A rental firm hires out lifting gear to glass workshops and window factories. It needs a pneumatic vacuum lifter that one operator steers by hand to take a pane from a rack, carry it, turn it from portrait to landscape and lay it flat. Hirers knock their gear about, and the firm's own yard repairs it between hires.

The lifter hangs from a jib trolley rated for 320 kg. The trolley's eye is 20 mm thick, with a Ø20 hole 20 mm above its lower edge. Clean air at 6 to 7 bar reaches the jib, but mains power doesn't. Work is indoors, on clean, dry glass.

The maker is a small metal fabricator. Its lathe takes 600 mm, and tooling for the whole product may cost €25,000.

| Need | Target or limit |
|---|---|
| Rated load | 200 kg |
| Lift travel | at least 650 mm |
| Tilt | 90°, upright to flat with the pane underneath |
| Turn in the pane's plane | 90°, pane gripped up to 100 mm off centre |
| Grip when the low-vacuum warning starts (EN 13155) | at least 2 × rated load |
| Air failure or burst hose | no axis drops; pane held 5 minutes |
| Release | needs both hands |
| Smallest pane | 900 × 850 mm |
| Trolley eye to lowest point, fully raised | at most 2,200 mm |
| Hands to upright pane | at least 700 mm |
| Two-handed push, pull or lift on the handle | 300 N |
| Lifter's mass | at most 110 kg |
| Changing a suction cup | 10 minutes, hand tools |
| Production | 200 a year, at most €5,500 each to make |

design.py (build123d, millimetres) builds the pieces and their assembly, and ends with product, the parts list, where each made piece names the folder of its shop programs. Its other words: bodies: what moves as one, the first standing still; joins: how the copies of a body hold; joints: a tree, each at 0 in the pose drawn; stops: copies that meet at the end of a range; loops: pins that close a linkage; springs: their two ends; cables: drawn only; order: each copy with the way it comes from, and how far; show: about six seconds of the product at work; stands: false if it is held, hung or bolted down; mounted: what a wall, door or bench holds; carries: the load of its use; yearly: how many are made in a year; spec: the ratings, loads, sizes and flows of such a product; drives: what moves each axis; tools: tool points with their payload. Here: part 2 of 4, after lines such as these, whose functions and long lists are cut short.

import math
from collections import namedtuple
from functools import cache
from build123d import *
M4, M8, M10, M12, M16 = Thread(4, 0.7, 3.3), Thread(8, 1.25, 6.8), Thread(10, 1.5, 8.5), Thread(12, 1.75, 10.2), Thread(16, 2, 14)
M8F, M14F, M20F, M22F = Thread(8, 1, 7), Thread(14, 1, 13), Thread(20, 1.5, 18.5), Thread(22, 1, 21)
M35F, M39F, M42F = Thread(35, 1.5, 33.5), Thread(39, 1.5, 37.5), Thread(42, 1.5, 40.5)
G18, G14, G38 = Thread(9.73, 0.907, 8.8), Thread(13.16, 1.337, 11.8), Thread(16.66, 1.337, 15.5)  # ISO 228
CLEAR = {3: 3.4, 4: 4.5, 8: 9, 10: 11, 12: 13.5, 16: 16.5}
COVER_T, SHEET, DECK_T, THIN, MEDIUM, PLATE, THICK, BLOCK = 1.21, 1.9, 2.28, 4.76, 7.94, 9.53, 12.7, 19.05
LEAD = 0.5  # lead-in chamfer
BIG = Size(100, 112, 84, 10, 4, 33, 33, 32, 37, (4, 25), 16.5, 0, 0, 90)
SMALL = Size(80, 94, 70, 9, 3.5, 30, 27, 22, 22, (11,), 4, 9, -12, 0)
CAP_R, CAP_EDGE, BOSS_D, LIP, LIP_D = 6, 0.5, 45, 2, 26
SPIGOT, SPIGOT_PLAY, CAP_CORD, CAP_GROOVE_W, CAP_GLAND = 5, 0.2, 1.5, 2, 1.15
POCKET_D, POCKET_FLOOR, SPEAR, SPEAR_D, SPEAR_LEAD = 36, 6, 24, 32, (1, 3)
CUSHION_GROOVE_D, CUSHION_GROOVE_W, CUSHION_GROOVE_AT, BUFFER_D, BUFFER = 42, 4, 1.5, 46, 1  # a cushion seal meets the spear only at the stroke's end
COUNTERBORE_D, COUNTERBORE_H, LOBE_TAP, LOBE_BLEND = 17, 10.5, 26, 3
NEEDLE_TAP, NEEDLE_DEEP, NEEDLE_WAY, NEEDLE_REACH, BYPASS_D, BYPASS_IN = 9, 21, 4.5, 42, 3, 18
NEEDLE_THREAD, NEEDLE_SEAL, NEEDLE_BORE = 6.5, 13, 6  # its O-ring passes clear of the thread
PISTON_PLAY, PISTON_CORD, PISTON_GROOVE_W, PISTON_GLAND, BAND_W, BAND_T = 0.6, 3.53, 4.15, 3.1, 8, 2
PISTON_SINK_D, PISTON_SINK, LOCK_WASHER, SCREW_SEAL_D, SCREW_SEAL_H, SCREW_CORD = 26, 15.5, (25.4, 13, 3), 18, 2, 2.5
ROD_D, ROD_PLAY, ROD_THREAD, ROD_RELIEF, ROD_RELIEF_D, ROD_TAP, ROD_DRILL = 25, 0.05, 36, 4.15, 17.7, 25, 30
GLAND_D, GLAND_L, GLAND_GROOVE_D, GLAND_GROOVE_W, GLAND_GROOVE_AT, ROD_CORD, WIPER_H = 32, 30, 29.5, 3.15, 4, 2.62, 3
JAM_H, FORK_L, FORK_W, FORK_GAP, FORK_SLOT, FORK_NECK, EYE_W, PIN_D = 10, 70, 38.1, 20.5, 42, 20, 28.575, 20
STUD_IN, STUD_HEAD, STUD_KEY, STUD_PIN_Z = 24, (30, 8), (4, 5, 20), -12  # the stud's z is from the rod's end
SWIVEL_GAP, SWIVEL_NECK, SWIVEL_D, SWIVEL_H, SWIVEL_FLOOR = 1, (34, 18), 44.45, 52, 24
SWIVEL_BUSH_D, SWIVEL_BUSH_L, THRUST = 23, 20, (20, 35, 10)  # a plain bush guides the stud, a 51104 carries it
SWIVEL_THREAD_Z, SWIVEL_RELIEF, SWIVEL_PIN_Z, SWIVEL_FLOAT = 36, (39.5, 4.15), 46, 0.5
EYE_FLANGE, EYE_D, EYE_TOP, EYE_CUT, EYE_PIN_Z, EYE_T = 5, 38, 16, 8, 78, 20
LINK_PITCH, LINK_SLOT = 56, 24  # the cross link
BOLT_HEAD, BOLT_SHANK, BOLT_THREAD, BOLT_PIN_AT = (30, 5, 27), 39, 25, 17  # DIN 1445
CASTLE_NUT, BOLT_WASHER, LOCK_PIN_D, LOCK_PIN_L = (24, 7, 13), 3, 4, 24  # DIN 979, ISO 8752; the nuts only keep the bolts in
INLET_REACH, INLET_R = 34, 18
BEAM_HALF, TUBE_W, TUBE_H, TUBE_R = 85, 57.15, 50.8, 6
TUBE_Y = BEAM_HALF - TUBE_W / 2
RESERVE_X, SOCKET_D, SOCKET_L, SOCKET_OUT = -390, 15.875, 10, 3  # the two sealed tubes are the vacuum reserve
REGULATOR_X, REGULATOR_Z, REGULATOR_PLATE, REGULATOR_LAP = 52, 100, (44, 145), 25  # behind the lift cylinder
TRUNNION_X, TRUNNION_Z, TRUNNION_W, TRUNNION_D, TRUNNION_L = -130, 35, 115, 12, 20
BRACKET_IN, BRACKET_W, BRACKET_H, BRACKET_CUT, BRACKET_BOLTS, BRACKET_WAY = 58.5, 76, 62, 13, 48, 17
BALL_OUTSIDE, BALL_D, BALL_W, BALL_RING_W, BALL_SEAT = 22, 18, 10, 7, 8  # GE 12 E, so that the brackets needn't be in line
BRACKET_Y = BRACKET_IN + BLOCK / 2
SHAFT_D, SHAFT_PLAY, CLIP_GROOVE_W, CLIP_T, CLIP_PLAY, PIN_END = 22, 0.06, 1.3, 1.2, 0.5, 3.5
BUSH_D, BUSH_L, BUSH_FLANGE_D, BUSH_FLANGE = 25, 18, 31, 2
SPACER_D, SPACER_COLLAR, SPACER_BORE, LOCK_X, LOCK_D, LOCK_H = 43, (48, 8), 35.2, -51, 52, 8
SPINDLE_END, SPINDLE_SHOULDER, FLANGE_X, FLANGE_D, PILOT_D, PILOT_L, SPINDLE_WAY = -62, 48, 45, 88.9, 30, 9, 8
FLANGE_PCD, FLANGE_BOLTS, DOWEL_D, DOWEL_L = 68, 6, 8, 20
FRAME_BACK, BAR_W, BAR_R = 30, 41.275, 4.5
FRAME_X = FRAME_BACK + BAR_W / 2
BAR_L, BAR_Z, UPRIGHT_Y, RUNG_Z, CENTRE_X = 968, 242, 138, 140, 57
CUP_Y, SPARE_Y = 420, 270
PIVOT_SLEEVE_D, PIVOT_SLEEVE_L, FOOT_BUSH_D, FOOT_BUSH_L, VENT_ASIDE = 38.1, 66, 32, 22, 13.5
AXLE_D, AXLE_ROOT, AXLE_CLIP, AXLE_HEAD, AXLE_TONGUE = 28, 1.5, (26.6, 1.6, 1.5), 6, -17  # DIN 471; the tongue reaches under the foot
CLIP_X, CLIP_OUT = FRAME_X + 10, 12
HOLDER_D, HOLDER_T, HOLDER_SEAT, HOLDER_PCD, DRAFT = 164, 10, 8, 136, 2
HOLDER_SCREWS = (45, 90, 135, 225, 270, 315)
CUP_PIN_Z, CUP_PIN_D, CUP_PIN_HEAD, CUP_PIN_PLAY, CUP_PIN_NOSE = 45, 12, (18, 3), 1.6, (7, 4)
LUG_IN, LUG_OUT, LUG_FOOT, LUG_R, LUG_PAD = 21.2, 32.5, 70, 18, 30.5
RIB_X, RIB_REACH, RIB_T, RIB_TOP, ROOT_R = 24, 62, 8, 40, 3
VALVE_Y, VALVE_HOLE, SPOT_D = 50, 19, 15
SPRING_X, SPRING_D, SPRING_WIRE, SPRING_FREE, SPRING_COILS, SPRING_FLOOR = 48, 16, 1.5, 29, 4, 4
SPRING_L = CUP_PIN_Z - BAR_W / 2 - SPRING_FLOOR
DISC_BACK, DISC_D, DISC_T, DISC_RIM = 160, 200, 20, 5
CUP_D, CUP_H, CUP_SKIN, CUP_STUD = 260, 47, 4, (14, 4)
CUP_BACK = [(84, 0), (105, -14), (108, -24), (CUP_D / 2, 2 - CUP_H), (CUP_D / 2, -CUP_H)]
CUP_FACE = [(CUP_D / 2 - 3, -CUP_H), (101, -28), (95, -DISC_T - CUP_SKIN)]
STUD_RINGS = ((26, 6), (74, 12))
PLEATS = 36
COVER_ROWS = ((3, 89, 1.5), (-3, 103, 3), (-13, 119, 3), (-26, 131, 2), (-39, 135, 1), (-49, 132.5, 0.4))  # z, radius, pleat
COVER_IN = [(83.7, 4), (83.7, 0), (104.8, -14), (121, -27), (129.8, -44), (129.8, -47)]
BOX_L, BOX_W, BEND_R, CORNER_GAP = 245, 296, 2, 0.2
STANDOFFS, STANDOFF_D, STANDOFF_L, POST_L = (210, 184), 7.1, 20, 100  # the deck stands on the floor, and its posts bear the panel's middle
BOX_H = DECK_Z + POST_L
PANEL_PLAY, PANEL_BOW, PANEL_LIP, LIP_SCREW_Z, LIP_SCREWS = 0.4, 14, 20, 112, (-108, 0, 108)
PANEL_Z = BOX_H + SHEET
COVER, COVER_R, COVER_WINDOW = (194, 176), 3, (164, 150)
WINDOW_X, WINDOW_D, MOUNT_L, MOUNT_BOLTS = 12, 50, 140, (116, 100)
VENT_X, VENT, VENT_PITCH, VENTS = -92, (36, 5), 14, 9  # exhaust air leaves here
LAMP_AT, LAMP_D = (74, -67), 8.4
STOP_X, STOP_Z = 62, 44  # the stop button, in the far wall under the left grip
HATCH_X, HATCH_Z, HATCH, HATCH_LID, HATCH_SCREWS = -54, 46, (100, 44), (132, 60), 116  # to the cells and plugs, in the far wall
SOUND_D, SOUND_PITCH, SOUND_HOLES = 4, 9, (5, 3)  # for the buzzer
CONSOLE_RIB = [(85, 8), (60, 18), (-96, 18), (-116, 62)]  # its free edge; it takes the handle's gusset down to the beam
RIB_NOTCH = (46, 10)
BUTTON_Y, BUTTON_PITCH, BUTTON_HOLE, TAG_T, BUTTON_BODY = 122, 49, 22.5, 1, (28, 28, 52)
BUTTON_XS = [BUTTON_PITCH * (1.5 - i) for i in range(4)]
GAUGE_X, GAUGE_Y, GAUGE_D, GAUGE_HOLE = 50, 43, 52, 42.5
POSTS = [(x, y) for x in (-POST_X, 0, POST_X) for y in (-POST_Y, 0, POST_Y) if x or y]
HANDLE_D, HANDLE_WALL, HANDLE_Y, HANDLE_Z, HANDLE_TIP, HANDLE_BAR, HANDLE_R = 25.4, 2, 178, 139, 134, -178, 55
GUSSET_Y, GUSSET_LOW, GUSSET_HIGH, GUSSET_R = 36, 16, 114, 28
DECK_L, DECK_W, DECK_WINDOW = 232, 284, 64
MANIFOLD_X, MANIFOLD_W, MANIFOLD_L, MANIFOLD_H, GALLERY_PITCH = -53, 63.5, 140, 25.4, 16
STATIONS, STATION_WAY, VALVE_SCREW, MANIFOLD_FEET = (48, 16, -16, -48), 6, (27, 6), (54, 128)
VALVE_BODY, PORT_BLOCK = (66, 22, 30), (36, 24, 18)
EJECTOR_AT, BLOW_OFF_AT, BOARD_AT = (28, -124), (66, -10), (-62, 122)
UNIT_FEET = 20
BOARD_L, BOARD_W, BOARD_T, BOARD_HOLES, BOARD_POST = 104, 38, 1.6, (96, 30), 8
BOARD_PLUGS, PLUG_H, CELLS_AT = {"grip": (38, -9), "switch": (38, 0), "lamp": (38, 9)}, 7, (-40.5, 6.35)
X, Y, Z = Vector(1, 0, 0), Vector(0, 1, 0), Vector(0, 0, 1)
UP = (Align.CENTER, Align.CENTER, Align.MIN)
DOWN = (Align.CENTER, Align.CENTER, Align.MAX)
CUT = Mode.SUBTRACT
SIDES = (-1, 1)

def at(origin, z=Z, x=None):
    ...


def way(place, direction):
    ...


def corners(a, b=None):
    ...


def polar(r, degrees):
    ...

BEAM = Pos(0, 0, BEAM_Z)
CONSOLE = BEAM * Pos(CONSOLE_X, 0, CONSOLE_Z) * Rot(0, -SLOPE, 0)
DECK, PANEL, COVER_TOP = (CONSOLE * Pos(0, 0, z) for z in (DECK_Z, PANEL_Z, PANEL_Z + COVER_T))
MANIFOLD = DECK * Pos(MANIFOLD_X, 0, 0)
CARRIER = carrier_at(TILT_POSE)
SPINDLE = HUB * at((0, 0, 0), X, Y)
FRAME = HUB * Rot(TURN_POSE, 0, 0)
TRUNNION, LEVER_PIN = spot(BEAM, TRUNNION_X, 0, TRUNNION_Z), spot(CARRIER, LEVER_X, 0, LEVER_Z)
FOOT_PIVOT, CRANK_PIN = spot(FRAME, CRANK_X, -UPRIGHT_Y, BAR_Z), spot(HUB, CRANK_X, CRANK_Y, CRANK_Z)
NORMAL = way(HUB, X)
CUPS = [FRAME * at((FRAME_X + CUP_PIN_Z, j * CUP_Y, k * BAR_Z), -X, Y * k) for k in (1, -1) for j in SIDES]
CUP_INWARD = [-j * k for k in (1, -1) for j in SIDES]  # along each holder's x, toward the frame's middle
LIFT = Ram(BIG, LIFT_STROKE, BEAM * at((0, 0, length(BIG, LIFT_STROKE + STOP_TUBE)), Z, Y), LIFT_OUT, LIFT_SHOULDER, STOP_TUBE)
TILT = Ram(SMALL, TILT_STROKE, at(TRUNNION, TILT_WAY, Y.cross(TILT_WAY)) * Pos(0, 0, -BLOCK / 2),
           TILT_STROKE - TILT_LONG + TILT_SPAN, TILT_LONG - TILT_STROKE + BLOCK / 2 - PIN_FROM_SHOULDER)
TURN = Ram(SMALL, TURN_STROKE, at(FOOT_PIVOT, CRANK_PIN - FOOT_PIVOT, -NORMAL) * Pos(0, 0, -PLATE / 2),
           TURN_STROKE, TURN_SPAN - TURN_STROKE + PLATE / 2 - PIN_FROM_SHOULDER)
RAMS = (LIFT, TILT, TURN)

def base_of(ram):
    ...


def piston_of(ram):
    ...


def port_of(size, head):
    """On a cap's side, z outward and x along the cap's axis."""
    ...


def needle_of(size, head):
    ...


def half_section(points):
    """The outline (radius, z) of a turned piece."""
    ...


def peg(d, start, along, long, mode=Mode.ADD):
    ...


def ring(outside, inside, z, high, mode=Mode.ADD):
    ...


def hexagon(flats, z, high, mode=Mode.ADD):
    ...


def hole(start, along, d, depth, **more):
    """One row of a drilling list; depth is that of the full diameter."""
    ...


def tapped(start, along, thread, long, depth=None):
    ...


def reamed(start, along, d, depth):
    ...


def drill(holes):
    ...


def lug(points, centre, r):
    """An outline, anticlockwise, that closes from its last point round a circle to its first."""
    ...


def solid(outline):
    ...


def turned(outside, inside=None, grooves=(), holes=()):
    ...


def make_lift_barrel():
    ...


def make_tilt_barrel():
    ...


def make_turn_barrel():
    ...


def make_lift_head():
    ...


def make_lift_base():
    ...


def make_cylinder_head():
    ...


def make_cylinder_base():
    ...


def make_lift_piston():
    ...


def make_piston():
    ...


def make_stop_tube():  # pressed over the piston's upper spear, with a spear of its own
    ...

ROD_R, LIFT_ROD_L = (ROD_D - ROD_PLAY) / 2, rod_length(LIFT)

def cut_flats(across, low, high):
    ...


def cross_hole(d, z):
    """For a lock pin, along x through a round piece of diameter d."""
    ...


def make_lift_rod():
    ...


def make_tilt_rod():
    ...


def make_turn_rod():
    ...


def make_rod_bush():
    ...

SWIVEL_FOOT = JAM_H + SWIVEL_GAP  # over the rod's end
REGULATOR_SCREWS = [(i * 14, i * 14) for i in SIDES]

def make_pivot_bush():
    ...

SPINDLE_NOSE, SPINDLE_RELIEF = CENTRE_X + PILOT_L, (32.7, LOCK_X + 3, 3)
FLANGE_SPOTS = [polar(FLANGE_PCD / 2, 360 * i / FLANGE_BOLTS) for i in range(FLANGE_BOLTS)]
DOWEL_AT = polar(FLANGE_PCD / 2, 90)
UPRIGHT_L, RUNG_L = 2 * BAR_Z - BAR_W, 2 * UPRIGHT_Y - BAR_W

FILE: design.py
def centre_plate_holes():
    return [reamed((*DOWEL_AT, 0), Z, DOWEL_D + 0.02, PLATE)]


def make_centre_plate():
    with BuildPart() as piece:
        with BuildSketch():
            Rectangle(RUNG_L, 2 * RUNG_Z - BAR_W)
            Circle(PILOT_D / 2, mode=CUT)
            with Locations(*FLANGE_SPOTS):
                Circle(CLEAR[8] / 2, mode=CUT)
        extrude(amount=PLATE)
        drill(centre_plate_holes())
    return piece.part


# ================================================================ cups
HOLDER_SPOTS = [polar(HOLDER_PCD / 2, a) for a in HOLDER_SCREWS]
LEAN = math.tan(math.radians(DRAFT))


def holder_casting(stock=0):
    """The holder as it leaves the sand, with stock on its face and between its lugs."""
    top = CUP_PIN_Z + LUG_R
    inner = (LUG_IN - stock - LEAN * top, LUG_IN - stock) if stock else (LUG_IN, LUG_IN)
    with BuildPart() as lugs:
        extrude(Plane.XZ * lug([(-LUG_FOOT, HOLDER_T - 1), (LUG_FOOT, HOLDER_T - 1)], (0, CUP_PIN_Z), LUG_R), LUG_OUT, both=True)
        with BuildSketch(Plane.YZ):
            Polygon((inner[0], 0), (LUG_OUT, 0), (LUG_OUT - LEAN * top, top), (inner[1], top), align=None)
            mirror(about=Plane.YZ)
        extrude(amount=HOLDER_D, both=True, mode=Mode.INTERSECT)
    with BuildPart() as piece:
        rim = [(HOLDER_D / 2 + LEAN * stock, -stock), (HOLDER_D / 2 - LEAN * HOLDER_T, HOLDER_T)]
        revolve(half_section(solid(rim)), Axis.Z)
        fillet(piece.edges().group_by(Axis.Z)[-1], 2)
        add(lugs.part)
        for x, y in corners(2 * RIB_X, 2):
            with BuildSketch(Plane.XY.offset(HOLDER_T - 1)):
                with Locations((x, y * (LUG_IN + 2 + RIB_REACH) / 2)):
                    Rectangle(RIB_T, RIB_REACH - LUG_IN - 2)
            with BuildSketch(Plane.XY.offset(RIB_TOP)):
                with Locations((x, y * (LUG_IN + LUG_PAD + 2) / 2)):
                    Rectangle(RIB_T - 3, LUG_PAD - LUG_IN - 4)
            loft()
        roots = piece.edges().filter_by(Plane.XY).filter_by_position(Axis.Z, HOLDER_T - 0.01, HOLDER_T + 0.01).filter_by(GeomType.LINE)
        webs = [e for e in piece.edges() if LUG_PAD < abs(e.center().Y) < LUG_OUT and abs(abs(e.center().X) - RIB_X) < RIB_T / 2 and HOLDER_T + 1 < e.center().Z < RIB_TOP]
        fillet([e for e in roots if not LUG_IN - 0.5 < abs(e.center().Y) < LUG_OUT - 5] + webs, ROOT_R)
    return piece.part


def holder_pin_holes():
    return [hole((0, LUG_OUT, CUP_PIN_Z), -Y, CUP_PIN_D + 0.1, 2 * LUG_OUT)]


def make_cup_holder():
    with BuildPart() as piece:
        add(holder_casting())
        for x, y in HOLDER_SPOTS:
            peg(CLEAR[8], (x, y, 0), Z, HOLDER_T, CUT)
            peg(SPOT_D, (x, y, HOLDER_SEAT), Z, HOLDER_T, CUT)
        peg(VALVE_HOLE, (0, VALVE_Y, 0), Z, HOLDER_T, CUT)
        for i in SIDES:
            peg(SPRING_D + 1, (i * SPRING_X, 0, SPRING_FLOOR), Z, HOLDER_T, CUT)
        drill(holder_pin_holes())
    return piece.part


DISC_OUT = [(DISC_D / 2, -DISC_T), (DISC_D / 2, DISC_RIM - DISC_T), (DISC_BACK / 2, 0)]


def disc_holes():
    return [*(tapped((x, y, 0), -Z, M8, 14, 16) for x, y in HOLDER_SPOTS),
            tapped((0, VALVE_Y, 0), -Z, G14, 11, 14), hole((0, VALVE_Y, 0), -Z, SPINDLE_WAY, DISC_T)]


def make_backing_disc():
    return turned(DISC_OUT, None, (), disc_holes())


def make_cup():
    floor = -DISC_T - CUP_SKIN
    with BuildPart() as piece:
        revolve(half_section([(0, -DISC_T), *DISC_OUT, *CUP_BACK, *CUP_FACE, (0, floor)]), Axis.Z)
        with BuildSketch(Plane.XY.offset(floor)):  # studs bear on the glass and let the air pass
            for r, count in STUD_RINGS:
                with PolarLocations(r, count):
                    Circle(CUP_STUD[0] / 2)
        extrude(amount=-CUP_STUD[1], taper=10)
        peg(SPINDLE_WAY, (0, VALVE_Y, floor), Z, CUP_SKIN, CUT)
    return piece.part


CUP_PIN_SEAT = LUG_OUT - LEAN * (CUP_PIN_Z - CUP_PIN_HEAD[0] / 2) + 0.05
CUP_PIN_GROOVE = (9, -2 * CUP_PIN_SEAT - CUP_PIN_PLAY - 1.25, 1.3)  # DIN 6799; the lugs are as cast
CUP_PIN_R, CUP_PIN_END = (CUP_PIN_D - SHAFT_PLAY) / 2, CUP_PIN_GROOVE[1] - 2 - CUP_PIN_NOSE[1]  # its nose draws the sprung holder into line
CUP_PIN_OUT = [(CUP_PIN_NOSE[0] / 2, CUP_PIN_END), (CUP_PIN_R, CUP_PIN_END + CUP_PIN_NOSE[1]), (CUP_PIN_R, 0), (CUP_PIN_HEAD[0] / 2, 0),
               (CUP_PIN_HEAD[0] / 2, CUP_PIN_HEAD[1] - LEAD), (CUP_PIN_HEAD[0] / 2 - LEAD, CUP_PIN_HEAD[1])]


def make_cup_pin():
    return turned(CUP_PIN_OUT, None, [CUP_PIN_GROOVE])


def make_cup_spring():
    with BuildPart() as piece:
        ring(SPRING_D, SPRING_D - 2 * SPRING_WIRE, 0, SPRING_L)
    return piece.part


# ================================================================ console
BEND_OUT = BEND_R + SHEET
SIDE_H = BOX_H - BEND_R  # the side walls stop under the panel's bends
CLINCH_D = 5.4


def channel(plane, wide, high):
    """A U of sheet, its outside wide by high, its floor's underside on the plane's x axis."""
    with BuildSketch(plane) as section:
        RectangleRounded(wide, 4 * high, BEND_OUT, align=(Align.CENTER, Align.MIN))
        with Locations((0, SHEET)):
            RectangleRounded(wide - 2 * SHEET, 4 * high, BEND_R, align=(Align.CENTER, Align.MIN), mode=CUT)
        Rectangle(wide, high, align=(Align.CENTER, Align.MIN), mode=Mode.INTERSECT)
    return section.sketch


def box_floor_openings():
    with BuildSketch() as openings:
        with Locations((WINDOW_X, 0)):
            Circle(WINDOW_D / 2 + 1)
            with Locations(*corners(*MOUNT_BOLTS)):
                Circle(CLEAR[8] / 2)
        with Locations((VENT_X, 0)), GridLocations(0, VENT_PITCH, 1, VENTS):
            SlotOverall(*VENT)
        with Locations(*corners(*STANDOFFS)):
            Circle(STANDOFF_D / 2)
    return openings.sketch


def hatch_openings():
    with BuildSketch() as openings:
        RectangleRounded(*HATCH, CAP_R)
        with GridLocations(HATCH_SCREWS, 0, 2, 1):
            Circle(CLINCH_D / 2)
    return openings.sketch


def make_console_box():
    with BuildPart() as piece:
        extrude(channel(Plane.YZ, BOX_W, SIDE_H), BOX_L / 2 - BEND_OUT, both=True)
        extrude(channel(Plane.XZ, BOX_L, BOX_H), BOX_W / 2 - BEND_OUT, both=True)
        for i in SIDES:  # the walls reach on to meet at the welded corners
            with Locations((0, i * (BOX_W - SHEET) / 2, SIDE_H)):
                Box(BOX_L - 2 * (SHEET + CORNER_GAP), SHEET, SIDE_H - BEND_OUT - SHEET, align=DOWN)
            with Locations((i * (BOX_L - SHEET) / 2, 0, BOX_H)):
                Box(SHEET, BOX_W - 2 * (SHEET + CORNER_GAP), BOX_H - BEND_OUT - SHEET, align=DOWN)
        extrude(box_floor_openings(), SHEET, mode=CUT)
        for x in LIP_SCREWS:
            peg(CLINCH_D, (x, -BOX_W / 2, LIP_SCREW_Z), Y, BOX_W, CUT)
        peg(BUTTON_HOLE, (STOP_X, BOX_W / 2, STOP_Z), -Y, SHEET, CUT)
        extrude(at((HATCH_X, BOX_W / 2, HATCH_Z), -Y, X) * hatch_openings(), SHEET, dir=-Y, mode=CUT)
    return piece.part


def make_hatch_lid():
    with BuildPart() as piece:
        with BuildSketch():
            RectangleRounded(*HATCH_LID, CAP_R)
            with GridLocations(HATCH_SCREWS, 0, 2, 1):
                Circle(CLEAR[4] / 2, mode=CUT)
            with GridLocations(SOUND_PITCH, SOUND_PITCH, *SOUND_HOLES):
                Circle(SOUND_D / 2, mode=CUT)
        extrude(amount=SHEET)
    return piece.part


def make_console_rib():
    wall, (front, _), (_, top) = SHEET - BOX_L / 2, CONSOLE_RIB[0], CONSOLE_RIB[-1]
    with BuildPart() as piece:
        with BuildSketch():
            Polygon((wall, BEND_OUT + 1), (wall + BEND_R + 1, SHEET), (front, SHEET), *CONSOLE_RIB, (wall, top), align=None)
        extrude(amount=THIN)
    return piece.part


PANEL_W = BOX_W + 2 * (PANEL_PLAY + SHEET)


def panel_face():
    half = PANEL_W / 2 - BEND_OUT
    with BuildSketch() as face:
        with BuildLine():
            for i in SIDES:
                ThreePointArc((i * BOX_L / 2, -half), (i * (BOX_L / 2 + PANEL_BOW), 0), (i * BOX_L / 2, half))
                Line((-BOX_L / 2, i * half), (BOX_L / 2, i * half))
        make_face()
        with Locations(*[(x, j * BUTTON_Y) for x in BUTTON_XS for j in SIDES]):
            Circle(BUTTON_HOLE / 2, mode=CUT)
        RectangleRounded(*COVER_WINDOW, COVER_R, mode=CUT)
        with Locations(*POSTS):
            Circle(CLEAR[4] / 2, mode=CUT)
    return face.sketch


PANEL_SCREW_Z = PANEL_Z - LIP_SCREW_Z


def make_panel():
    """Face down: its outside is z = 0 and its two lips stand up."""
    with BuildPart() as piece:
        extrude(channel(Plane.YZ, PANEL_W, PANEL_LIP), BOX_L / 2, both=True)
        Box(BOX_L, PANEL_W - 2 * BEND_OUT, SHEET, align=UP, mode=CUT)
        extrude(panel_face(), SHEET, dir=Z)
        for x in LIP_SCREWS:
            peg(CLEAR[4], (x, -PANEL_W / 2, PANEL_SCREW_Z), Y, PANEL_W, CUT)
    return piece.part


def make_panel_cover():
    """It lifts off with the gauges, and lays the valves and their tubes open."""
    with BuildPart() as piece:
        with BuildSketch():
            RectangleRounded(*COVER, COVER_R)
            with Locations(*[(GAUGE_X, j * GAUGE_Y) for j in SIDES]):
                Circle(GAUGE_HOLE / 2, mode=CUT)
            with Locations(LAMP_AT):
                Circle(LAMP_D / 2, mode=CUT)
            with Locations(*POSTS):
                Circle(CLEAR[4] / 2, mode=CUT)
        extrude(amount=COVER_T)
    return piece.part


def make_handle():
    with BuildPart() as piece:
        with BuildLine() as path:
            FilletPolyline((HANDLE_TIP, -HANDLE_Y), (HANDLE_BAR, -HANDLE_Y), (HANDLE_BAR, HANDLE_Y), (HANDLE_TIP, HANDLE_Y), radius=HANDLE_R)
        with BuildSketch(Plane(origin=(HANDLE_TIP, -HANDLE_Y, 0), z_dir=-X)):
            Circle(HANDLE_D / 2)
            Circle(HANDLE_D / 2 - HANDLE_WALL, mode=CUT)
        sweep(path=path.line)
    return piece.part


def make_handle_gusset():
    back, wall, top = HANDLE_BAR - HANDLE_D / 2 + 1, -BOX_L / 2, HANDLE_Z - 8
    with BuildPart() as piece:
        with BuildSketch() as outline:
            Polygon((back, GUSSET_LOW), (wall, GUSSET_LOW), (wall, GUSSET_HIGH), (wall - PANEL_BOW - 6, GUSSET_HIGH),
                    (2 * HANDLE_BAR - back, top), (back, top), align=None)
            fillet(outline.vertices().group_by(Axis.X)[0].sort_by(Axis.Y)[0], GUSSET_R)
            with Locations((HANDLE_BAR, HANDLE_Z)):
                Circle(HANDLE_D / 2, mode=CUT)
        extrude(amount=THIN)
    return piece.part


UNIT_SCREWS = [(x + i * UNIT_FEET / 2, y) for x, y in (EJECTOR_AT, BLOW_OFF_AT) for i in SIDES]
MANIFOLD_SCREWS = [(MANIFOLD_X + x, y) for x, y in corners(*MANIFOLD_FEET)]
BOARD_SCREWS = [(BOARD_AT[0] + x, BOARD_AT[1] + y) for x, y in corners(*BOARD_HOLES)]
BOARD_POST_D = 4.2


def make_valve_deck():
    with BuildPart() as piece:
        with BuildSketch():
            RectangleRounded(DECK_L, DECK_W, CAP_R)
            with Locations((WINDOW_X, 0)):
                Circle(DECK_WINDOW / 2, mode=CUT)
            with Locations(*POSTS, *UNIT_SCREWS, *MANIFOLD_SCREWS, *corners(*STANDOFFS)):
                Circle(CLEAR[4] / 2, mode=CUT)
            with Locations(*BOARD_SCREWS):
                Circle(BOARD_POST_D / 2, mode=CUT)
            with Locations((-DECK_L / 2, 0)), GridLocations(0, 2 * GUSSET_Y, 1, 2):
                RectangleRounded(*RIB_NOTCH, 3, mode=CUT)
        extrude(amount=DECK_T)
    return piece.part


GALLERIES = ((-GALLERY_PITCH, G18), (0, G14), (GALLERY_PITCH, G18))  # exhaust, supply, exhaust
VALVE_SCREWS = [(i * VALVE_SCREW[0], i * VALVE_SCREW[1]) for i in SIDES]


def manifold_holes():
    """The supply gallery is in two parts: one for the three drives, and one for the grip."""
    supply = {1: MANIFOLD_L / 2 - STATIONS[2] + 4, -1: MANIFOLD_L / 2 + STATIONS[3] + 4}
    galleries = [tapped((x, j * MANIFOLD_L / 2, MANIFOLD_H / 2), Y * -j, thread, 11, MANIFOLD_L / 2 + 1 if x else supply[j]) for x, thread in GALLERIES for j in SIDES]
    ways = [hole((x, y, MANIFOLD_H), -Z, STATION_WAY, MANIFOLD_H / 2) for x, _ in GALLERIES for y in STATIONS]
    screws = [tapped((x, station + y, MANIFOLD_H), -Z, M4, 12, 14) for x, y in VALVE_SCREWS for station in STATIONS]
    return galleries + ways + screws + [tapped((x, y, 0), Z, M4, 9, 11) for x, y in corners(*MANIFOLD_FEET)]


def make_manifold():
    with BuildPart() as piece:
        Box(MANIFOLD_W, MANIFOLD_L, MANIFOLD_H, align=UP)
        drill(manifold_holes())
    return piece.part


def make_alarm_board():
    with BuildPart() as piece:
        with BuildSketch():
            Rectangle(BOARD_L, BOARD_W)
            with Locations(*corners(*BOARD_HOLES)):
                Circle(1.6, mode=CUT)
            with Locations(CELLS_AT), Locations((8.6, -4), (38.6, -8.7)):  # Keystone 2468 holder for two AAA cells
                Circle(1.65, mode=CUT)
        extrude(amount=BOARD_T)
    return piece.part


# ================================================================ standard parts
SOCKET_HEADS = {3: (5.5, 2.5), 4: (7, 3), 8: (13, 6), 10: (16, 8), 12: (18, 10)}
BUTTON_HEADS = {4: (7.6, 2.2, 2.5), 8: (14, 4.4, 5)}


@cache
def socket_screw(d, long):
    head, key = SOCKET_HEADS[d]
    with BuildPart() as piece:
        revolve(half_section(solid([(d * 0.42, -long), (d / 2, 0.5 - long), (d / 2, 0), (head / 2, 0), (head / 2, d * 0.9), (head / 2 - d * 0.1, d)])), Axis.Z)
        hexagon(key, d * 0.45, d, CUT)
    return piece.part


@cache
def button_screw(d, long):
    head, high, key = BUTTON_HEADS[d]
    crown = [(head / 2, 0), (head / 2, high * 0.15), (head * 0.42, high * 0.55), (key * 0.62, high)]
    with BuildPart() as piece:
        revolve(half_section(solid([(d * 0.4, -long), (d / 2, 0.5 - long), (d / 2, 0), *crown])), Axis.Z)
        hexagon(key, high * 0.4, high, CUT)
    return piece.part


def hex_body(flats, high):
    hexagon(flats, 0, high)
    corner, edge = flats * 0.58, flats * 0.05
    revolve(half_section(solid([(flats / 2, 0), (corner, edge), (corner, high - edge), (flats / 2, high)])), Axis.Z, mode=Mode.INTERSECT)


@cache
def nut(d, flats, high):
    with BuildPart() as piece:
        hex_body(flats, high)
        peg(d, (0, 0, 0), Z, high, CUT)
    return piece.part


def castle_nut():
    flats, body, high = CASTLE_NUT
    with BuildPart() as piece:
        hex_body(flats, body)
        peg(flats - 2, (0, 0, body), Z, high - body)
        with Locations((0, 0, body)), PolarLocations(0, 3):
            Box(flats, LOCK_PIN_D + 0.5, high, align=UP, mode=CUT)
        peg(M16.d, (0, 0, 0), Z, high, CUT)
    return piece.part


def clevis_bolt():
    """Its plain shank ends in a shoulder, so that the nut doesn't pinch the fork."""
    (head, high, flats), end, r = BOLT_HEAD, -BOLT_SHANK - BOLT_THREAD, (PIN_D - SHAFT_PLAY) / 2
    outline = [(M16.d / 2 - 1, end), (M16.d / 2, end + 1), (M16.d / 2, -BOLT_SHANK), (r - LEAD, -BOLT_SHANK), (r, LEAD - BOLT_SHANK), (r, 0),
               (head / 2, 0), (head / 2, high - 1), (head / 2 - 1, high)]
    with BuildPart() as piece:
        add(turned(outline, None, (), cross_hole(M16.d, -BOLT_SHANK - BOLT_PIN_AT)))
        cut_flats(flats, 0, high)
    return piece.part


@cache
def lock_pin():
    """Along x, about its middle."""
    with BuildPart() as piece:
        peg(LOCK_PIN_D + 0.04, (-LOCK_PIN_L / 2, 0, 0), X, LOCK_PIN_L)
        peg(LOCK_PIN_D - 1.6, (-LOCK_PIN_L / 2, 0, 0), X, LOCK_PIN_L, CUT)
    return piece.part


def thrust_race():
    """The housing washer, with the cage of balls."""
    bore, outside, high = THRUST
    with BuildPart() as piece:
        ring(outside, bore + 1, 0, 0.3 * high)
        ring(outside - 2, bore + 3, 0.3 * high, 0.4 * high)
    return piece.part


def ball_joint(outer):
    """One ring of a spherical plain bearing, about the ball's middle."""
    with BuildPart() as piece:
        if outer:
            Cylinder(BALL_OUTSIDE / 2, BALL_RING_W)
            Sphere(BALL_D / 2 + 0.03, mode=CUT)
        else:
            Sphere(BALL_D / 2)
            ring(BALL_OUTSIDE, TRUNNION_D, -BALL_W / 2, BALL_W, Mode.INTERSECT)
    return piece.part


def foot_bush():
    r, outside = AXLE_D / 2, FOOT_BUSH_D / 2 + 0.02
    return turned([(outside + 3, -BUSH_FLANGE), (outside + 3, 0), (outside, 0), (outside, FOOT_BUSH_L - BUSH_FLANGE)],
                  [(r + AXLE_ROOT, -BUSH_FLANGE), (r, AXLE_ROOT - BUSH_FLANGE), (r, FOOT_BUSH_L - BUSH_FLANGE)])


@cache
def washer(outside, inside, high):
    with BuildPart() as piece:
        ring(outside, inside, 0, high)
    return piece.part


def dowel(d, long):
    return turned([(d * 0.4, 0), (d / 2, d * 0.1), (d / 2, long - d * 0.1), (d * 0.4, long)])


@cache
def o_ring(bore, cord):
    with BuildPart() as piece:
        Torus((bore + cord) / 2, cord / 2)
    return piece.part


@cache
def x_ring(bore, cord):
    """Its four lips keep it from rolling in its groove."""
    with BuildPart() as piece:
        with BuildSketch(Plane.XZ), Locations(((bore + cord) / 2, 0)):
            Rectangle(0.7 * cord, 0.7 * cord)
            with Locations(*corners(0.56 * cord)):
                Circle(0.22 * cord)
        revolve(axis=Axis.Z)
    return piece.part


@cache
def cushion_ring():
    """z = 0 is the cap's inner face. The lip shuts round the spear but lets air back in; the slotted flange is the buffer."""
    lip, top = SPEAR_D / 2 - 0.3, CUSHION_GROOVE_AT + CUSHION_GROOVE_W
    section = [(BUFFER_D / 2, -BUFFER), (BUFFER_D / 2, 0), (POCKET_D / 2, 0), (POCKET_D / 2, CUSHION_GROOVE_AT), (CUSHION_GROOVE_D / 2, CUSHION_GROOVE_AT),
               (CUSHION_GROOVE_D / 2, top), (POCKET_D / 2 + 1, top), (POCKET_D / 2 + 1, top - 1.5), (lip + 1, top - 1.5), (lip, CUSHION_GROOVE_AT + 1.5), (lip, CUSHION_GROOVE_AT - 0.5),
               (lip + 1, -BUFFER)]
    with BuildPart() as piece:
        revolve(half_section(section), Axis.Z)
        with Locations((0, 0, -BUFFER)), PolarLocations(0, 2, 0, 180):
            Box(BUFFER_D + 2, 6, BUFFER, align=UP, mode=CUT)
    return piece.part


@cache
def open_ring(outside, inside, high, gap):
    """A circlip or a split guide band."""
    with BuildPart() as piece:
        ring(outside, inside, 0, high)
        Box(outside, gap, high, align=(Align.MIN, Align.CENTER, Align.MIN), mode=CUT)
    return piece.part


def guide_band(size):
    return open_ring(size.bore - SHAFT_PLAY, size.bore - 2 * BAND_T - SHAFT_PLAY, BAND_W - 0.2, 3)


def clinch_nut():
    with BuildPart() as piece:
        ring(7.9, 4, 0, 2)
        ring(CLINCH_D, 4, -0.9, 0.9)
    return piece.part


def inner_ring(bearing):
    with BuildPart() as piece:
        ring(bearing.inner_ring, bearing.bore, 0, bearing.width)
        ring(bearing.inner_ring + 1, bearing.inner_ring - 3.2, bearing.width / 4 - 0.05, bearing.width / 2 + 0.1, CUT)  # the balls' track
    return piece.part


def outer_ring(bearing):
    with BuildPart() as piece:
        ring(bearing.outside, bearing.outside - 9, 0, bearing.width)
        ring(bearing.outside - 9, bearing.inner_ring + 0.2, 0.4, bearing.width - 0.8)
        ring(bearing.inner_ring + 1, bearing.inner_ring - 3, bearing.width / 4, bearing.width / 2)  # its balls
    return piece.part


def lock_nut():
    with BuildPart() as piece:
        revolve(half_section([(M35F.d / 2, 0), (22, 0), (LOCK_D / 2, 2), (LOCK_D / 2, LOCK_H), (M35F.d / 2, LOCK_H)]), Axis.Z)
        with PolarLocations(LOCK_D / 2, 4, 45):
            Box(4, 5, LOCK_H, align=UP, mode=CUT)
    return piece.part


def needle():
    """A turn and a half in, its cone meets the seat."""
    tip, plain = -NEEDLE_DEEP - 3, NEEDLE_BORE / 2 - 0.05
    outline = [(1, tip), (2.5, tip + 5), (2.5, -NEEDLE_SEAL - 2), (plain, -NEEDLE_SEAL - 2), (plain, -NEEDLE_THREAD), (M8F.d / 2, -NEEDLE_THREAD), (M8F.d / 2, -0.5)]
    with BuildPart() as piece:
        add(turned(outline, None, [(NEEDLE_BORE - 2 * CAP_GLAND, -NEEDLE_SEAL - CAP_GROOVE_W / 2, CAP_GROOVE_W)]))
        hexagon(3, -4, 4, CUT)
    return piece.part


THROTTLE_Z, THROTTLE_REACH, PILOT_REACH = 14, 26, 15


def throttle_stem():
    with BuildPart() as piece:
        peg(G38.d, (0, 0, 0), -Z, 8)
        hexagon(19, 0, 5)
        peg(12, (0, 0, 5), Z, 18)
        hexagon(13, 23, 4)
        peg(5, (0, 0, 27), Z, 5)
        peg(9, (0, 0, 32), Z, 6)
        peg(7, (0, 0, -8), Z, 25, CUT)
        peg(6, (0, 0, THROTTLE_Z), X, 7, CUT)
    return piece.part


def throttle_body():
    """The line comes in along x. The small socket toward -y takes the pilot air for its check, and that toward y branches off its line."""
    with BuildPart() as piece:
        peg(21, (0, 0, 5), Z, 18)
        peg(14, (0, 0, THROTTLE_Z), X, THROTTLE_REACH)
        peg(9, (0, -PILOT_REACH, THROTTLE_Z), Y, 2 * PILOT_REACH)
        for j in SIDES:
            peg(4, (0, j * PILOT_REACH, THROTTLE_Z), Y * -j, 7, CUT)
        peg(12, (0, 0, 5), Z, 18, CUT)
        peg(6, (0, 0, THROTTLE_Z), X, THROTTLE_REACH, CUT)
    return piece.part


def breather():
    with BuildPart() as piece:
        peg(G38.d, (0, 0, 0), -Z, 8)
        hexagon(19, 0, 5)
        peg(11, (0, 0, -8), Z, 13, CUT)
    return piece.part


def nozzle_plug():
    return turned([(2.02, -6), (2.02, 0), (3, 0), (3, 8)])


FITTING_Z, FITTING_REACH = 16, 19


def fitting(thread, tube, outlets, long=8, blind=False):
    """A push-in stud fitting; outlets are its directions."""
    body, bore = tube + 5, min(tube - 2, thread.d - 4)
    with BuildPart() as piece:
        peg(thread.d, (0, 0, 0), -Z, long)
        hexagon(round(thread.d + 3), 0, 5)
        peg(body + 1, (0, 0, 5), Z, FITTING_Z - 4 + body / 2)
        for along in outlets:
            peg(body, (0, 0, FITTING_Z), along, FITTING_REACH)
        peg(bore, (0, 0, FITTING_Z + bore / 2), -Z, bore if blind else FITTING_Z + long + bore, CUT)
        for along in outlets:
            peg(bore - 0.5, (0, 0, FITTING_Z), along, FITTING_REACH, CUT)
    return piece.part


def rotary_stem():
    with BuildPart() as piece:
        peg(G14.d, (0, 0, 0), -Z, 8)
        hexagon(17, 0, 8)
        peg(9, (0, 0, 8), Z, FITTING_Z - 4)
        peg(6, (0, 0, -8), Z, FITTING_Z + 12, CUT)
    return piece.part


def rotary_body():
    with BuildPart() as piece:
        peg(15, (0, 0, 8.1), Z, FITTING_Z - 1)
        peg(13, (0, 0, FITTING_Z), X, FITTING_REACH)
        peg(9.06, (0, 0, 8.1), Z, FITTING_Z - 3, CUT)
        peg(5.5, (0, 0, FITTING_Z), X, FITTING_REACH, CUT)
    return piece.part


def silencer():
    with BuildPart() as piece:
        peg(G18.d, (0, 0, 0), -Z, 6)
        hexagon(12, 0, 4)
        revolve(half_section(solid([(5.5, 4), (4, 17)])), Axis.Z)
    return piece.part


def blanking_plug():
    with BuildPart() as piece:
        peg(G18.d, (0, 0, 0), -Z, 7)
        peg(13, (0, 0, 0), Z, 2)
        hexagon(5, -3, 5, CUT)
    return piece.part


TEE_REACH = 17


def tee():
    with BuildPart() as piece:
        peg(11, (0, 0, -TEE_REACH), Z, 2 * TEE_REACH)
        peg(10.5, (0, 0, 0), X, TEE_REACH)
        peg(4, (0, 0, -TEE_REACH), Z, 2 * TEE_REACH, CUT)
        peg(3.8, (0, 0, 0), X, TEE_REACH, CUT)
    return piece.part

def tee_clip():
    """Its pad lies on z = 0; two jaws hold the tee along y."""
    with BuildPart() as piece:
        with Locations((-8, 0, 0)):
            Box(26, 26, 3, align=UP)
        for j in SIDES:
            with Locations((0, j * 9.5, 3)):
                Box(14, 5, CLIP_OUT - 0.8, align=UP)
        peg(11, (0, -13, CLIP_OUT), Y, 26, CUT)
    return piece.part


CUP_VALVE_Z, CUP_VALVE_REACH, CUP_VALVE_TOP = 22, 20, 32


def cup_valve():
    """Tightened with a socket from above, before its handle goes on."""
    with BuildPart() as piece:
        peg(G14.d, (0, 0, 0), -Z, 8)
        peg(15.5, (0, 0, 0), Z, CUP_VALVE_Z - 6)
        peg(11, (0, 0, CUP_VALVE_Z - 6), Z, 12)
        hexagon(13, CUP_VALVE_Z + 6, CUP_VALVE_TOP - CUP_VALVE_Z - 6)
        hexagon(6, CUP_VALVE_TOP, 4)
        peg(SPINDLE_WAY, (0, 0, -8), Z, CUP_VALVE_Z + 12, CUT)
        peg(6, (0, 0, CUP_VALVE_Z), X, CUP_VALVE_REACH, CUT)
    return piece.part


def cup_valve_outlet():
    with BuildPart() as piece:
        ring(16, 11, CUP_VALVE_Z - 6, 12)
        peg(11, (6, 0, CUP_VALVE_Z), X, CUP_VALVE_REACH - 6)
        peg(6, (0, 0, CUP_VALVE_Z), X, CUP_VALVE_REACH, CUT)  # socket for 6 mm tube
    return piece.part


def cup_valve_handle():
    """It swings clear of the holder's lug, under the nose of the pin."""
    with BuildPart() as piece:
        with BuildSketch(Plane.XY.offset(CUP_VALVE_TOP)):
            Circle(8)
            SlotOverall(29, 10)
        extrude(amount=6)
        hexagon(5.92, CUP_VALVE_TOP, 4, CUT)
    return piece.part


def dust_cover():
    """Gathered non-woven cloth with an elastic hem."""
    with BuildPart() as piece:
        rows = []
        for z, r, deep in COVER_ROWS:
            folds = [(*polar(r + deep * (0.4 + 0.3 * math.sin(2.4 * k) if k % 2 else -0.6), 180 * (k + 0.3 * math.sin(1.7 * k)) / PLEATS), z) for k in range(2 * PLEATS)]
            rows.append(Wire([Edge.make_spline(folds, periodic=True, parameters=list(range(2 * PLEATS + 1)))]))
        add(Solid.make_loft(rows))
        revolve(half_section(solid(COVER_IN)), Axis.Z, mode=CUT)
    return piece.part


def handle_plug():
    bore = HANDLE_D / 2 - HANDLE_WALL
    return turned([(bore - 1, -12), (bore + 0.02, -10), (bore + 0.02, 0), (HANDLE_D / 2, 0), (HANDLE_D / 2, 2), (HANDLE_D / 2 - 2, 3.5)])


def bushing():
    """Four barbed fingers snap behind the plate."""
    r, grip = WINDOW_D / 2, SHEET + MEDIUM + 0.4
    with BuildPart() as piece:
        revolve(half_section([(r - 1.7, -grip - 3), (r - 0.5, -grip - 3), (r + 0.5, -grip), (r - 0.2, -grip), (r - 0.2, 0), (r + 2.5, 0), (r + 2.5, 2), (r - 1.7, 2)]), Axis.Z)
        with Locations((0, 0, -0.5)), PolarLocations(r, 4):
            Box(8, 3, grip + 3, align=DOWN, mode=CUT)
    return piece.part


def post():
    with BuildPart() as piece:
        hexagon(7, 0, POST_L)
        for z, along in ((0, Z), (POST_L, -Z)):
            peg(M4.d, (0, 0, z), along, 10, CUT)
    return piece.part


def lamp():
    return turned([(M8F.d / 2, -14), (M8F.d / 2, 0), (5.5, 0), (5.5, 2), (3, 4.5)])


def legend_plate():
    with BuildPart() as piece:
        with BuildSketch():
            Circle(19)
            Rectangle(38, 33, align=(Align.CENTER, Align.MIN))
            Circle(BUTTON_HOLE / 2, mode=CUT)
        extrude(amount=TAG_T)
    return piece.part


BEZEL_H = 11


def bezel():
    with BuildPart() as piece:
        revolve(half_section(solid([(M22F.d / 2, -14), (M22F.d / 2, 0), (15, 0), (15, BEZEL_H - 2), (14, BEZEL_H)])), Axis.Z)
        peg(23, (0, 0, 5), Z, BEZEL_H, CUT)
    return piece.part


def button_cap():
    return turned([(11.4, 5), (11.4, BEZEL_H + 1), (10, BEZEL_H + 2)])


def selector_knob():
    with BuildPart() as piece:
        peg(22.8, (0, 0, 5), Z, BEZEL_H - 2)
        with BuildSketch(Plane.XY.offset(BEZEL_H + 3)):
            SlotOverall(26, 7, rotation=45)
        extrude(amount=12, taper=4)
    return piece.part


def mushroom():
    return turned([(11.4, 5), (11.4, BEZEL_H + 6), (20, BEZEL_H + 8), (20, BEZEL_H + 14), (14, BEZEL_H + 18)])


BUTTON_FEED_Z, BUTTON_OUT_Z, BUTTON_NOZZLE, NOZZLE_X = -42, -24, 17, 9


def button_valve(outlets=(0,)):
    """Hangs under z = 0 with all its sockets toward y: below, air comes in by one and goes on by the other; above are its outlets."""
    with BuildPart() as piece:
        Box(*BUTTON_BODY, align=DOWN)
        for side, z in [(i, BUTTON_FEED_Z) for i in SIDES] + [(i, BUTTON_OUT_Z) for i in outlets]:
            peg(9, (side * NOZZLE_X, 0, z), Y, BUTTON_NOZZLE)
            peg(4, (side * NOZZLE_X, BUTTON_NOZZLE, z), -Y, 7, CUT)
        peg(M22F.d, (0, 0, 0), -Z, 14, CUT)
    return piece.part


STOP_BODY = (44, 30, 36)
STOP_PORTS = {"in": (6, 0, -44), "drives": (-30, 0, -27), "grip": (-30, 0, -11)}


def stop_valve():
    """Hangs under z = 0; its inlet has a branch that it doesn't shut."""
    with BuildPart() as piece:
        Box(*STOP_BODY, align=DOWN)
        for name, inward, d in (("in", Z, 15), ("drives", X, 15), ("grip", X, 11)):
            peg(d, STOP_PORTS[name], inward, 9)
        peg(M22F.d, (0, 0, 0), -Z, 14, CUT)
    return piece.part


GAUGE_PORT = (12, 0, -36)


def gauge_case():
    with BuildPart() as piece:
        revolve(half_section(solid([(M42F.d / 2, -24), (M42F.d / 2, 0), (GAUGE_D / 2, 0), (GAUGE_D / 2, 3), (GAUGE_D / 2 - 3, 6)])), Axis.Z)
        peg(41, (0, 0, 0.5), Z, 4.7, CUT)
        peg(39, (0, 0, 0.5), Z, 6, CUT)
        peg(10, (0, 0, -24), -Z, 17)
        peg(9, GAUGE_PORT, -X, GAUGE_PORT[0])
        peg(5, (0, 0, 0), Z, 4)
        with Locations(Pos(0, 0, 3) * Rot(0, 0, 40)):
            Box(17, 1.2, 0.6, align=(Align.MIN, Align.CENTER, Align.MIN))
    return piece.part


def gauge_dial():
    with BuildPart() as piece:
        ring(41, 5, 0.5, 2)
        with Locations((0, 0, 2.2)), PolarLocations(17.5, 11, -135, 270, endpoint=True):
            Box(4, 0.8, 0.3, align=UP, mode=CUT)
    return piece.part


def gauge_glass():
    with BuildPart() as piece:
        peg(41, (0, 0, 4), Z, 1.2)
    return piece.part


def gauge_nut():
    with BuildPart() as piece:
        ring(GAUGE_D, M42F.d, 0, 6)
    return piece.part


VALVE_TOP = VALVE_BODY[2] + PORT_BLOCK[2]
WORK_PORT, PILOT_PORT = (22, 6, VALVE_TOP - 8), (-12, 6, VALVE_TOP + 5)
DRIVE_TUBE, GRIP_TUBE, WORK_SOCKET, REDUCER_L = 8, 6, 14, 12


def reducer():
    """Its stem plugs into a work port, and its socket takes a 4 mm tube."""
    r = DRIVE_TUBE / 2 + 0.02
    with BuildPart() as piece:
        revolve(half_section(solid([(r - LEAD, -WORK_SOCKET), (r, LEAD - WORK_SOCKET), (r, 2), (4.5, 2), (4.5, REDUCER_L)])), Axis.Z)
        peg(2.5, (0, 0, -WORK_SOCKET), Z, WORK_SOCKET + REDUCER_L, CUT)
        peg(4, (0, 0, REDUCER_L), -Z, 7, CUT)
    return piece.part


def spool_valve(tube):
    """Supply and exhausts underneath; two work ports for that tube toward x, two pilot ports on top."""
    with BuildPart() as piece:
        Box(*VALVE_BODY, align=UP)
        with Locations((0, 0, 3)):
            Box(VALVE_BODY[0] + 22, VALVE_BODY[1] - 2, VALVE_BODY[2] - 6, align=UP)
        with Locations((0, 0, VALVE_BODY[2])):
            Box(*PORT_BLOCK, align=UP)
        for j in SIDES:
            peg(11, (WORK_PORT[0], j * WORK_PORT[1], WORK_PORT[2]), -X, 10)
            peg(tube, (WORK_PORT[0], j * WORK_PORT[1], WORK_PORT[2]), -X, WORK_SOCKET, CUT)
            peg(9, (PILOT_PORT[0], j * PILOT_PORT[1], PILOT_PORT[2]), -Z, 8)
        for x, y in VALVE_SCREWS:
            peg(CLEAR[4], (x, y, 0), Z, VALVE_BODY[2], CUT)
    return piece.part


def unit_feet():
    for i in SIDES:
        peg(M4.d, (i * UNIT_FEET / 2, 0, 0), Z, 9, CUT)


REGULATOR_BODY = (40, 40, 34)
REGULATOR_IN, REGULATOR_OUT = (28, 19, 17), (-28, -19, 17)


def regulator():
    """Its back lies on z = 0 and y is up: the knob stands above, and the bowl with its drain hangs below."""
    with BuildPart() as piece:
        Box(*REGULATOR_BODY, align=UP)
        middle = REGULATOR_BODY[2] / 2
        peg(26, (0, 20, middle), Y, 24)
        peg(30, (0, -20, middle), -Y, 48)
        peg(9, (0, -68, middle), -Y, 10)
        peg(16, (-35, 0, middle), X, 70)
        for port, inward in ((REGULATOR_IN, -Y), (REGULATOR_OUT, Y)):
            peg(14, port, inward, 19)
        for x, y in REGULATOR_SCREWS:
            peg(CLEAR[4], (x, y, 0), Z, REGULATOR_BODY[2], CUT)
    return piece.part


EJECTOR_PORTS = {"air": (-40, 22, 16), "reserve": (-14, 22, 16), "vacuum": (10, 22, 16)}


def ejector():
    with BuildPart() as piece:
        Box(94, 26, 32, align=UP)
        peg(20, (47, 0, 16), X, 14)
        for port in EJECTOR_PORTS.values():
            peg(13, port, -Y, 10)
        unit_feet()
    return piece.part


BLOW_OFF_PORTS = {"vacuum": (-8, -24, 16), "cups": (-8, 9, 38), "air": (9, -24, 16), "gauge": (24, -10, 16)}
SWITCH_AT, SWITCH_H = (4, -7, 30), 34


def blow_off_valve():
    with BuildPart() as piece:
        Box(32, 34, 30, align=UP)
        for name, inward, d in (("vacuum", Y, 13), ("cups", -Z, 13), ("air", Y, 11), ("gauge", -X, 9)):
            peg(d, BLOW_OFF_PORTS[name], inward, 9)
        peg(G18.d, SWITCH_AT, -Z, 9, CUT)
        unit_feet()
    return piece.part


def vacuum_switch():
    with BuildPart() as piece:
        peg(G18.d, (0, 0, 0), -Z, 7)
        hexagon(17, 0, 8)
        peg(18, (0, 0, 8), Z, SWITCH_H - 8)
    return piece.part


# ================================================================ where the copies stand
FLIP = Rot(180, 0, 0)
CAPS = [(place, ram.size, head) for ram in RAMS for place, head in ((ram.place, True), (base_of(ram), False))]
PORTS = [place * port_of(size, head) * Rot(0, 0, turn) for (place, size, head), turn in zip(CAPS, (180, 0, 0, 180, 0, 180))]
BREATHER, THROTTLES = PORTS[1], PORTS[:1] + PORTS[2:]  # the lifter comes down by its own weight
NEEDLES = [place * needle_of(size, head) for place, size, head in CAPS]
CAP_SEALS = [place * Pos(0, 0, -(size.head if head else size.base) - SPIGOT / 2) for place, size, head in CAPS]
GLANDS = [ram.place * Pos(0, 0, ram.size.boss - LIP - GLAND_L) for ram in RAMS]
PISTON_SEATS = [piston_of(ram) * Pos(0, 0, PISTON_SINK - SPEAR) * FLIP for ram in RAMS]
ROD_END = piston_of(LIFT) * Pos(0, 0, BIG.piston + LIFT_ROD_L)
STEERING = ROD_END * Pos(0, 0, SWIVEL_FOOT)
HANGER = STEERING * Pos(0, 0, EYE_PIN_Z + LINK_PITCH) * Rot(0, 0, -90)
HANGER_BOLTS = [HANGER * at((0, -FORK_W / 2, 0), -Y, X), HANGER * at((-FORK_W / 2, 0, -LINK_PITCH), -X, Y)]
BOLT_SHOULDERS = [place * Pos(0, 0, -BOLT_SHANK) * FLIP for place in HANGER_BOLTS]
LOCK_PINS = [*(place * Pos(0, 0, BOLT_PIN_AT) for place in BOLT_SHOULDERS), STEERING * Pos((SWIVEL_D - LOCK_PIN_L) / 2, 0, SWIVEL_PIN_Z), ROD_END * Pos(0, 0, STUD_PIN_Z)]
INLET_PLATE = BOLT_SHOULDERS[0] * Pos(0, 0, BOLT_WASHER) * Rot(0, 0, 180)  # clamped on a washer against the bolt's shoulder; it points to the rear
INLET = INLET_PLATE * Pos(INLET_REACH, 0, THIN) * Rot(0, 0, -90)
REGULATOR = BEAM * at((REGULATOR_X, BEAM_HALF + THIN, REGULATOR_Z), Y, -X)
BRACKETS = [BEAM * at((TRUNNION_X, j * (BRACKET_IN + BLOCK), 0), Y * -j, X * j) for j in SIDES]
BALLS = [place * Pos(0, TRUNNION_Z, BLOCK - BALL_SEAT + BALL_RING_W / 2) for place in BRACKETS]
BRACKET_SPOTS = [BEAM * Pos(TRUNNION_X + x, y, -TUBE_H) for x, y in corners(BRACKET_BOLTS, 2 * BRACKET_Y)]
RESERVE_INLET = -Y
RESERVE_PORTS = [BEAM * at((RESERVE_X, j * TUBE_Y, -TUBE_H - SOCKET_OUT), -Z, Y * -j) for j in SIDES]
ON_SPINDLE = FRAME * at((0, 0, 0), X, Y)
FOOT_AXIS = FRAME * at((0, -UPRIGHT_Y, BAR_Z), X, Y)
AXLE = at(FOOT_AXIS.position, NORMAL, NORMAL.cross(way(TURN.place, Z)))
SWIVEL, FRONT_TEE = SPINDLE * at((0, 0, SPINDLE_END), -Z, Y), ON_SPINDLE * Pos(0, 0, SPINDLE_NOSE)
CLIPS = [FRAME * at((CLIP_X, j * (UPRIGHT_Y + BAR_W / 2), 0), Y * j, X) for j in SIDES]
TEES = [clip * at((0, 0, CLIP_OUT), Y, X) for clip in CLIPS]
CUP_VALVES = [cup * Pos(0, VALVE_Y, 0) * Rot(0, 0, 90 - 65 * inward) for cup, inward in zip(CUPS, CUP_INWARD)]
CUP_PINS = [FRAME * at((FRAME_X, j * CUP_Y, k * BAR_Z), Z * k, X) for k in (1, -1) for j in SIDES]  # each draws out away from its valve
BUTTONS = [PANEL * Pos(x, j * BUTTON_Y, 0) * Rot(0, 0, 90 + 90 * j) for j in SIDES for x in BUTTON_XS]  # near column first
GAUGES = [COVER_TOP * Pos(GAUGE_X, j * GAUGE_Y, 0) for j in SIDES]
VALVES = [MANIFOLD * Pos(0, y, MANIFOLD_H) for y in STATIONS]  # lift, tilt, turn, grip
REDUCER = VALVES[0] * at((WORK_PORT[0], -WORK_PORT[1], WORK_PORT[2]), X)  # for the lift's pilot line
GALLERY_ENDS = {(x, j): MANIFOLD * at((x, j * MANIFOLD_L / 2, MANIFOLD_H / 2), Y * j, Z) for x, _ in GALLERIES for j in SIDES}
SILENCERS, BLANKS = ([GALLERY_ENDS[i * GALLERY_PITCH, j] for i in SIDES] for j in SIDES)
PILOT_WAY, GRIP_WAY = (Vector(*polar(1, 35 * j)) for j in SIDES)  # the two legs of the pilot air elbow
EJECTOR, BLOW_OFF = (DECK * Pos(*p) for p in (EJECTOR_AT, BLOW_OFF_AT))
BOARD = DECK * Pos(*BOARD_AT, BOARD_POST - DECK_T)
LIP_SPOTS = [CONSOLE * at((x, j * BOX_W / 2, LIP_SCREW_Z), Y * j) for j in SIDES for x in LIP_SCREWS]
HATCH_PLACE = CONSOLE * at((HATCH_X, BOX_W / 2, HATCH_Z), Y, X)
HATCH_SPOTS = [HATCH_PLACE * Pos(i * HATCH_SCREWS / 2, 0, 0) for i in SIDES]
CONSOLE_SEATS = [CONSOLE * Pos(WINDOW_X + x, y, SHEET) for x, y in corners(*MOUNT_BOLTS)]
PANEL_SEATS = [place * Pos(0, 0, PANEL_PLAY + SHEET) for place in LIP_SPOTS] + [place * Pos(0, 0, SHEET) for place in HATCH_SPOTS]
DECK_SEATS = [DECK * Pos(x, y, -DECK_T) * FLIP for x, y in POSTS + UNIT_SCREWS + MANIFOLD_SCREWS] + [DECK * Pos(x, y, 0) for x, y in corners(*STANDOFFS)]
LAMP = COVER_TOP * Pos(*LAMP_AT)
STOP = CONSOLE * at((STOP_X, BOX_W / 2, STOP_Z), Y, X)
STOP_VALVE = STOP * Pos(0, 0, -SHEET)
NOZZLE_PLUGS = [PORTS[0] * at((0, PILOT_REACH, THROTTLE_Z), Y), BUTTONS[0] * at((-NOZZLE_X, BUTTON_NOZZLE, BUTTON_FEED_Z - SHEET), Y)]


def bolt_circle(place, size, z):
    return [place * Pos(x, y, z) for x, y in corners(size.bolts)]


def clips_on(place, span):
    return [place * turn * Pos(0, 0, span / 2 + CLIP_PLAY) for turn in (FLIP, Rot())]


TILT_AXIS, LEVER_AXIS, CRANK_AXIS = at(CARRIER.position, Y, X), at(LEVER_PIN, Y, X), at(CRANK_PIN, NORMAL, Y)

if __name__ == "__main__":
    holder, disc, cup, cover, spring = make_cup_holder(), make_backing_disc(), make_cup(), dust_cover(), make_cup_spring()
    head, base, piston, bush, gland = make_cylinder_head(), make_cylinder_base(), make_piston(), make_pivot_bush(), make_rod_bush()
    assembly = Compound(children=[
        LIFT.place * Pos(0, 0, -BIG.head) * FLIP * make_lift_barrel(),  # Lift barrel-1
        TILT.place * Pos(0, 0, -SMALL.head) * FLIP * make_tilt_barrel(),  # Tilt barrel-1
        TURN.place * Pos(0, 0, -SMALL.head) * FLIP * make_turn_barrel(),  # Turn barrel-1
        LIFT.place * make_lift_head(),  # Lift head-1
        base_of(LIFT) * make_lift_base(),  # Lift base-1
        *[ram.place * head for ram in (TILT, TURN)],  # Cylinder head
        *[base_of(ram) * base for ram in (TILT, TURN)],  # Cylinder base
        piston_of(LIFT) * make_lift_piston(),  # Lift piston-1
        *[piston_of(ram) * piston for ram in (TILT, TURN)],  # Piston
        piston_of(LIFT) * Pos(0, 0, BIG.piston) * make_lift_rod(),  # Lift rod-1
        piston_of(LIFT) * Pos(0, 0, BIG.piston) * make_stop_tube(),  # Stop tube-1
        piston_of(TILT) * Pos(0, 0, SMALL.piston) * make_tilt_rod(),  # Tilt rod-1
        piston_of(TURN) * Pos(0, 0, SMALL.piston) * make_turn_rod(),  # Turn rod-1
        *[place * gland for place in GLANDS],  # Rod bush
        *[place * Pos(0, 0, GLAND_GROOVE_AT + GLAND_GROOVE_W / 2) * x_ring(24.6, ROD_CORD) for place in GLANDS],  # Rod seal
        *[place * Pos(0, 0, GLAND_L - WIPER_H) * washer(GLAND_GROOVE_D, ROD_D - 0.3, WIPER_H) for place in GLANDS],  # Wiper
        *[place * o_ring(97.5, CAP_CORD) for place in CAP_SEALS[:2]],  # Lift cap seal
        *[place * o_ring(77.5, CAP_CORD) for place in CAP_SEALS[2:]],  # Cap seal
        *[place * Pos(0, 0, -SPIGOT / 2) * cushion_ring() for place in CAP_SEALS],  # Cushion seal
        *[piston_of(ram) * Pos(0, 0, ram.size.piston - SCREW_SEAL_H / 2) * o_ring(12, SCREW_CORD) for ram in RAMS],  # Piston screw seal
        piston_of(LIFT) * Pos(0, 0, BIG.seal + PISTON_GROOVE_W / 2) * x_ring(93.4, PISTON_CORD),  # Lift piston seal-1
        *[piston_of(ram) * Pos(0, 0, SMALL.seal + PISTON_GROOVE_W / 2) * x_ring(73.4, PISTON_CORD) for ram in (TILT, TURN)],  # Piston seal
        *[piston_of(LIFT) * Pos(0, 0, z + 0.1) * guide_band(BIG) for z in BIG.bands],  # Lift guide band
        *[piston_of(ram) * Pos(0, 0, SMALL.bands[0] + 0.1) * guide_band(SMALL) for ram in (TILT, TURN)],  # Guide band
        *[place * washer(*LOCK_WASHER) for place in PISTON_SEATS],  # Piston washer
        *[place * Pos(0, 0, LOCK_WASHER[2]) * socket_screw(12, 55) for place in PISTON_SEATS[1:]],  # Piston screw
        PISTON_SEATS[0] * Pos(0, 0, LOCK_WASHER[2]) * socket_screw(12, 70),  # Lift piston screw-1
        *[place * socket_screw(10, 45) for place in bolt_circle(LIFT.place, BIG, -COUNTERBORE_H)],  # Lift head screw
        *[place * socket_screw(10, 65) for place in bolt_circle(base_of(LIFT), BIG, THICK)],  # Saddle screw
        *[place * socket_screw(10, 35) for ram in (TILT, TURN) for place in bolt_circle(base_of(ram), SMALL, -COUNTERBORE_H)],  # Base screw
        *[place * socket_screw(10, 60) for ram, z in ((TILT, BLOCK - COUNTERBORE_H), (TURN, PLATE)) for place in bolt_circle(ram.place, SMALL, z)],  # Head screw
        *[place * needle() for place in NEEDLES],  # Cushion needle
        *[place * Pos(0, 0, -NEEDLE_SEAL) * o_ring(3.5, CAP_CORD) for place in NEEDLES],  # Needle seal
        *[place * throttle_stem() for place in THROTTLES],  # Throttle
        *[place * throttle_body() for place in THROTTLES],  # Throttle body
        BREATHER * breather(),  # Breather-1
        *[place * nozzle_plug() for place in NOZZLE_PLUGS],  # Nozzle plug
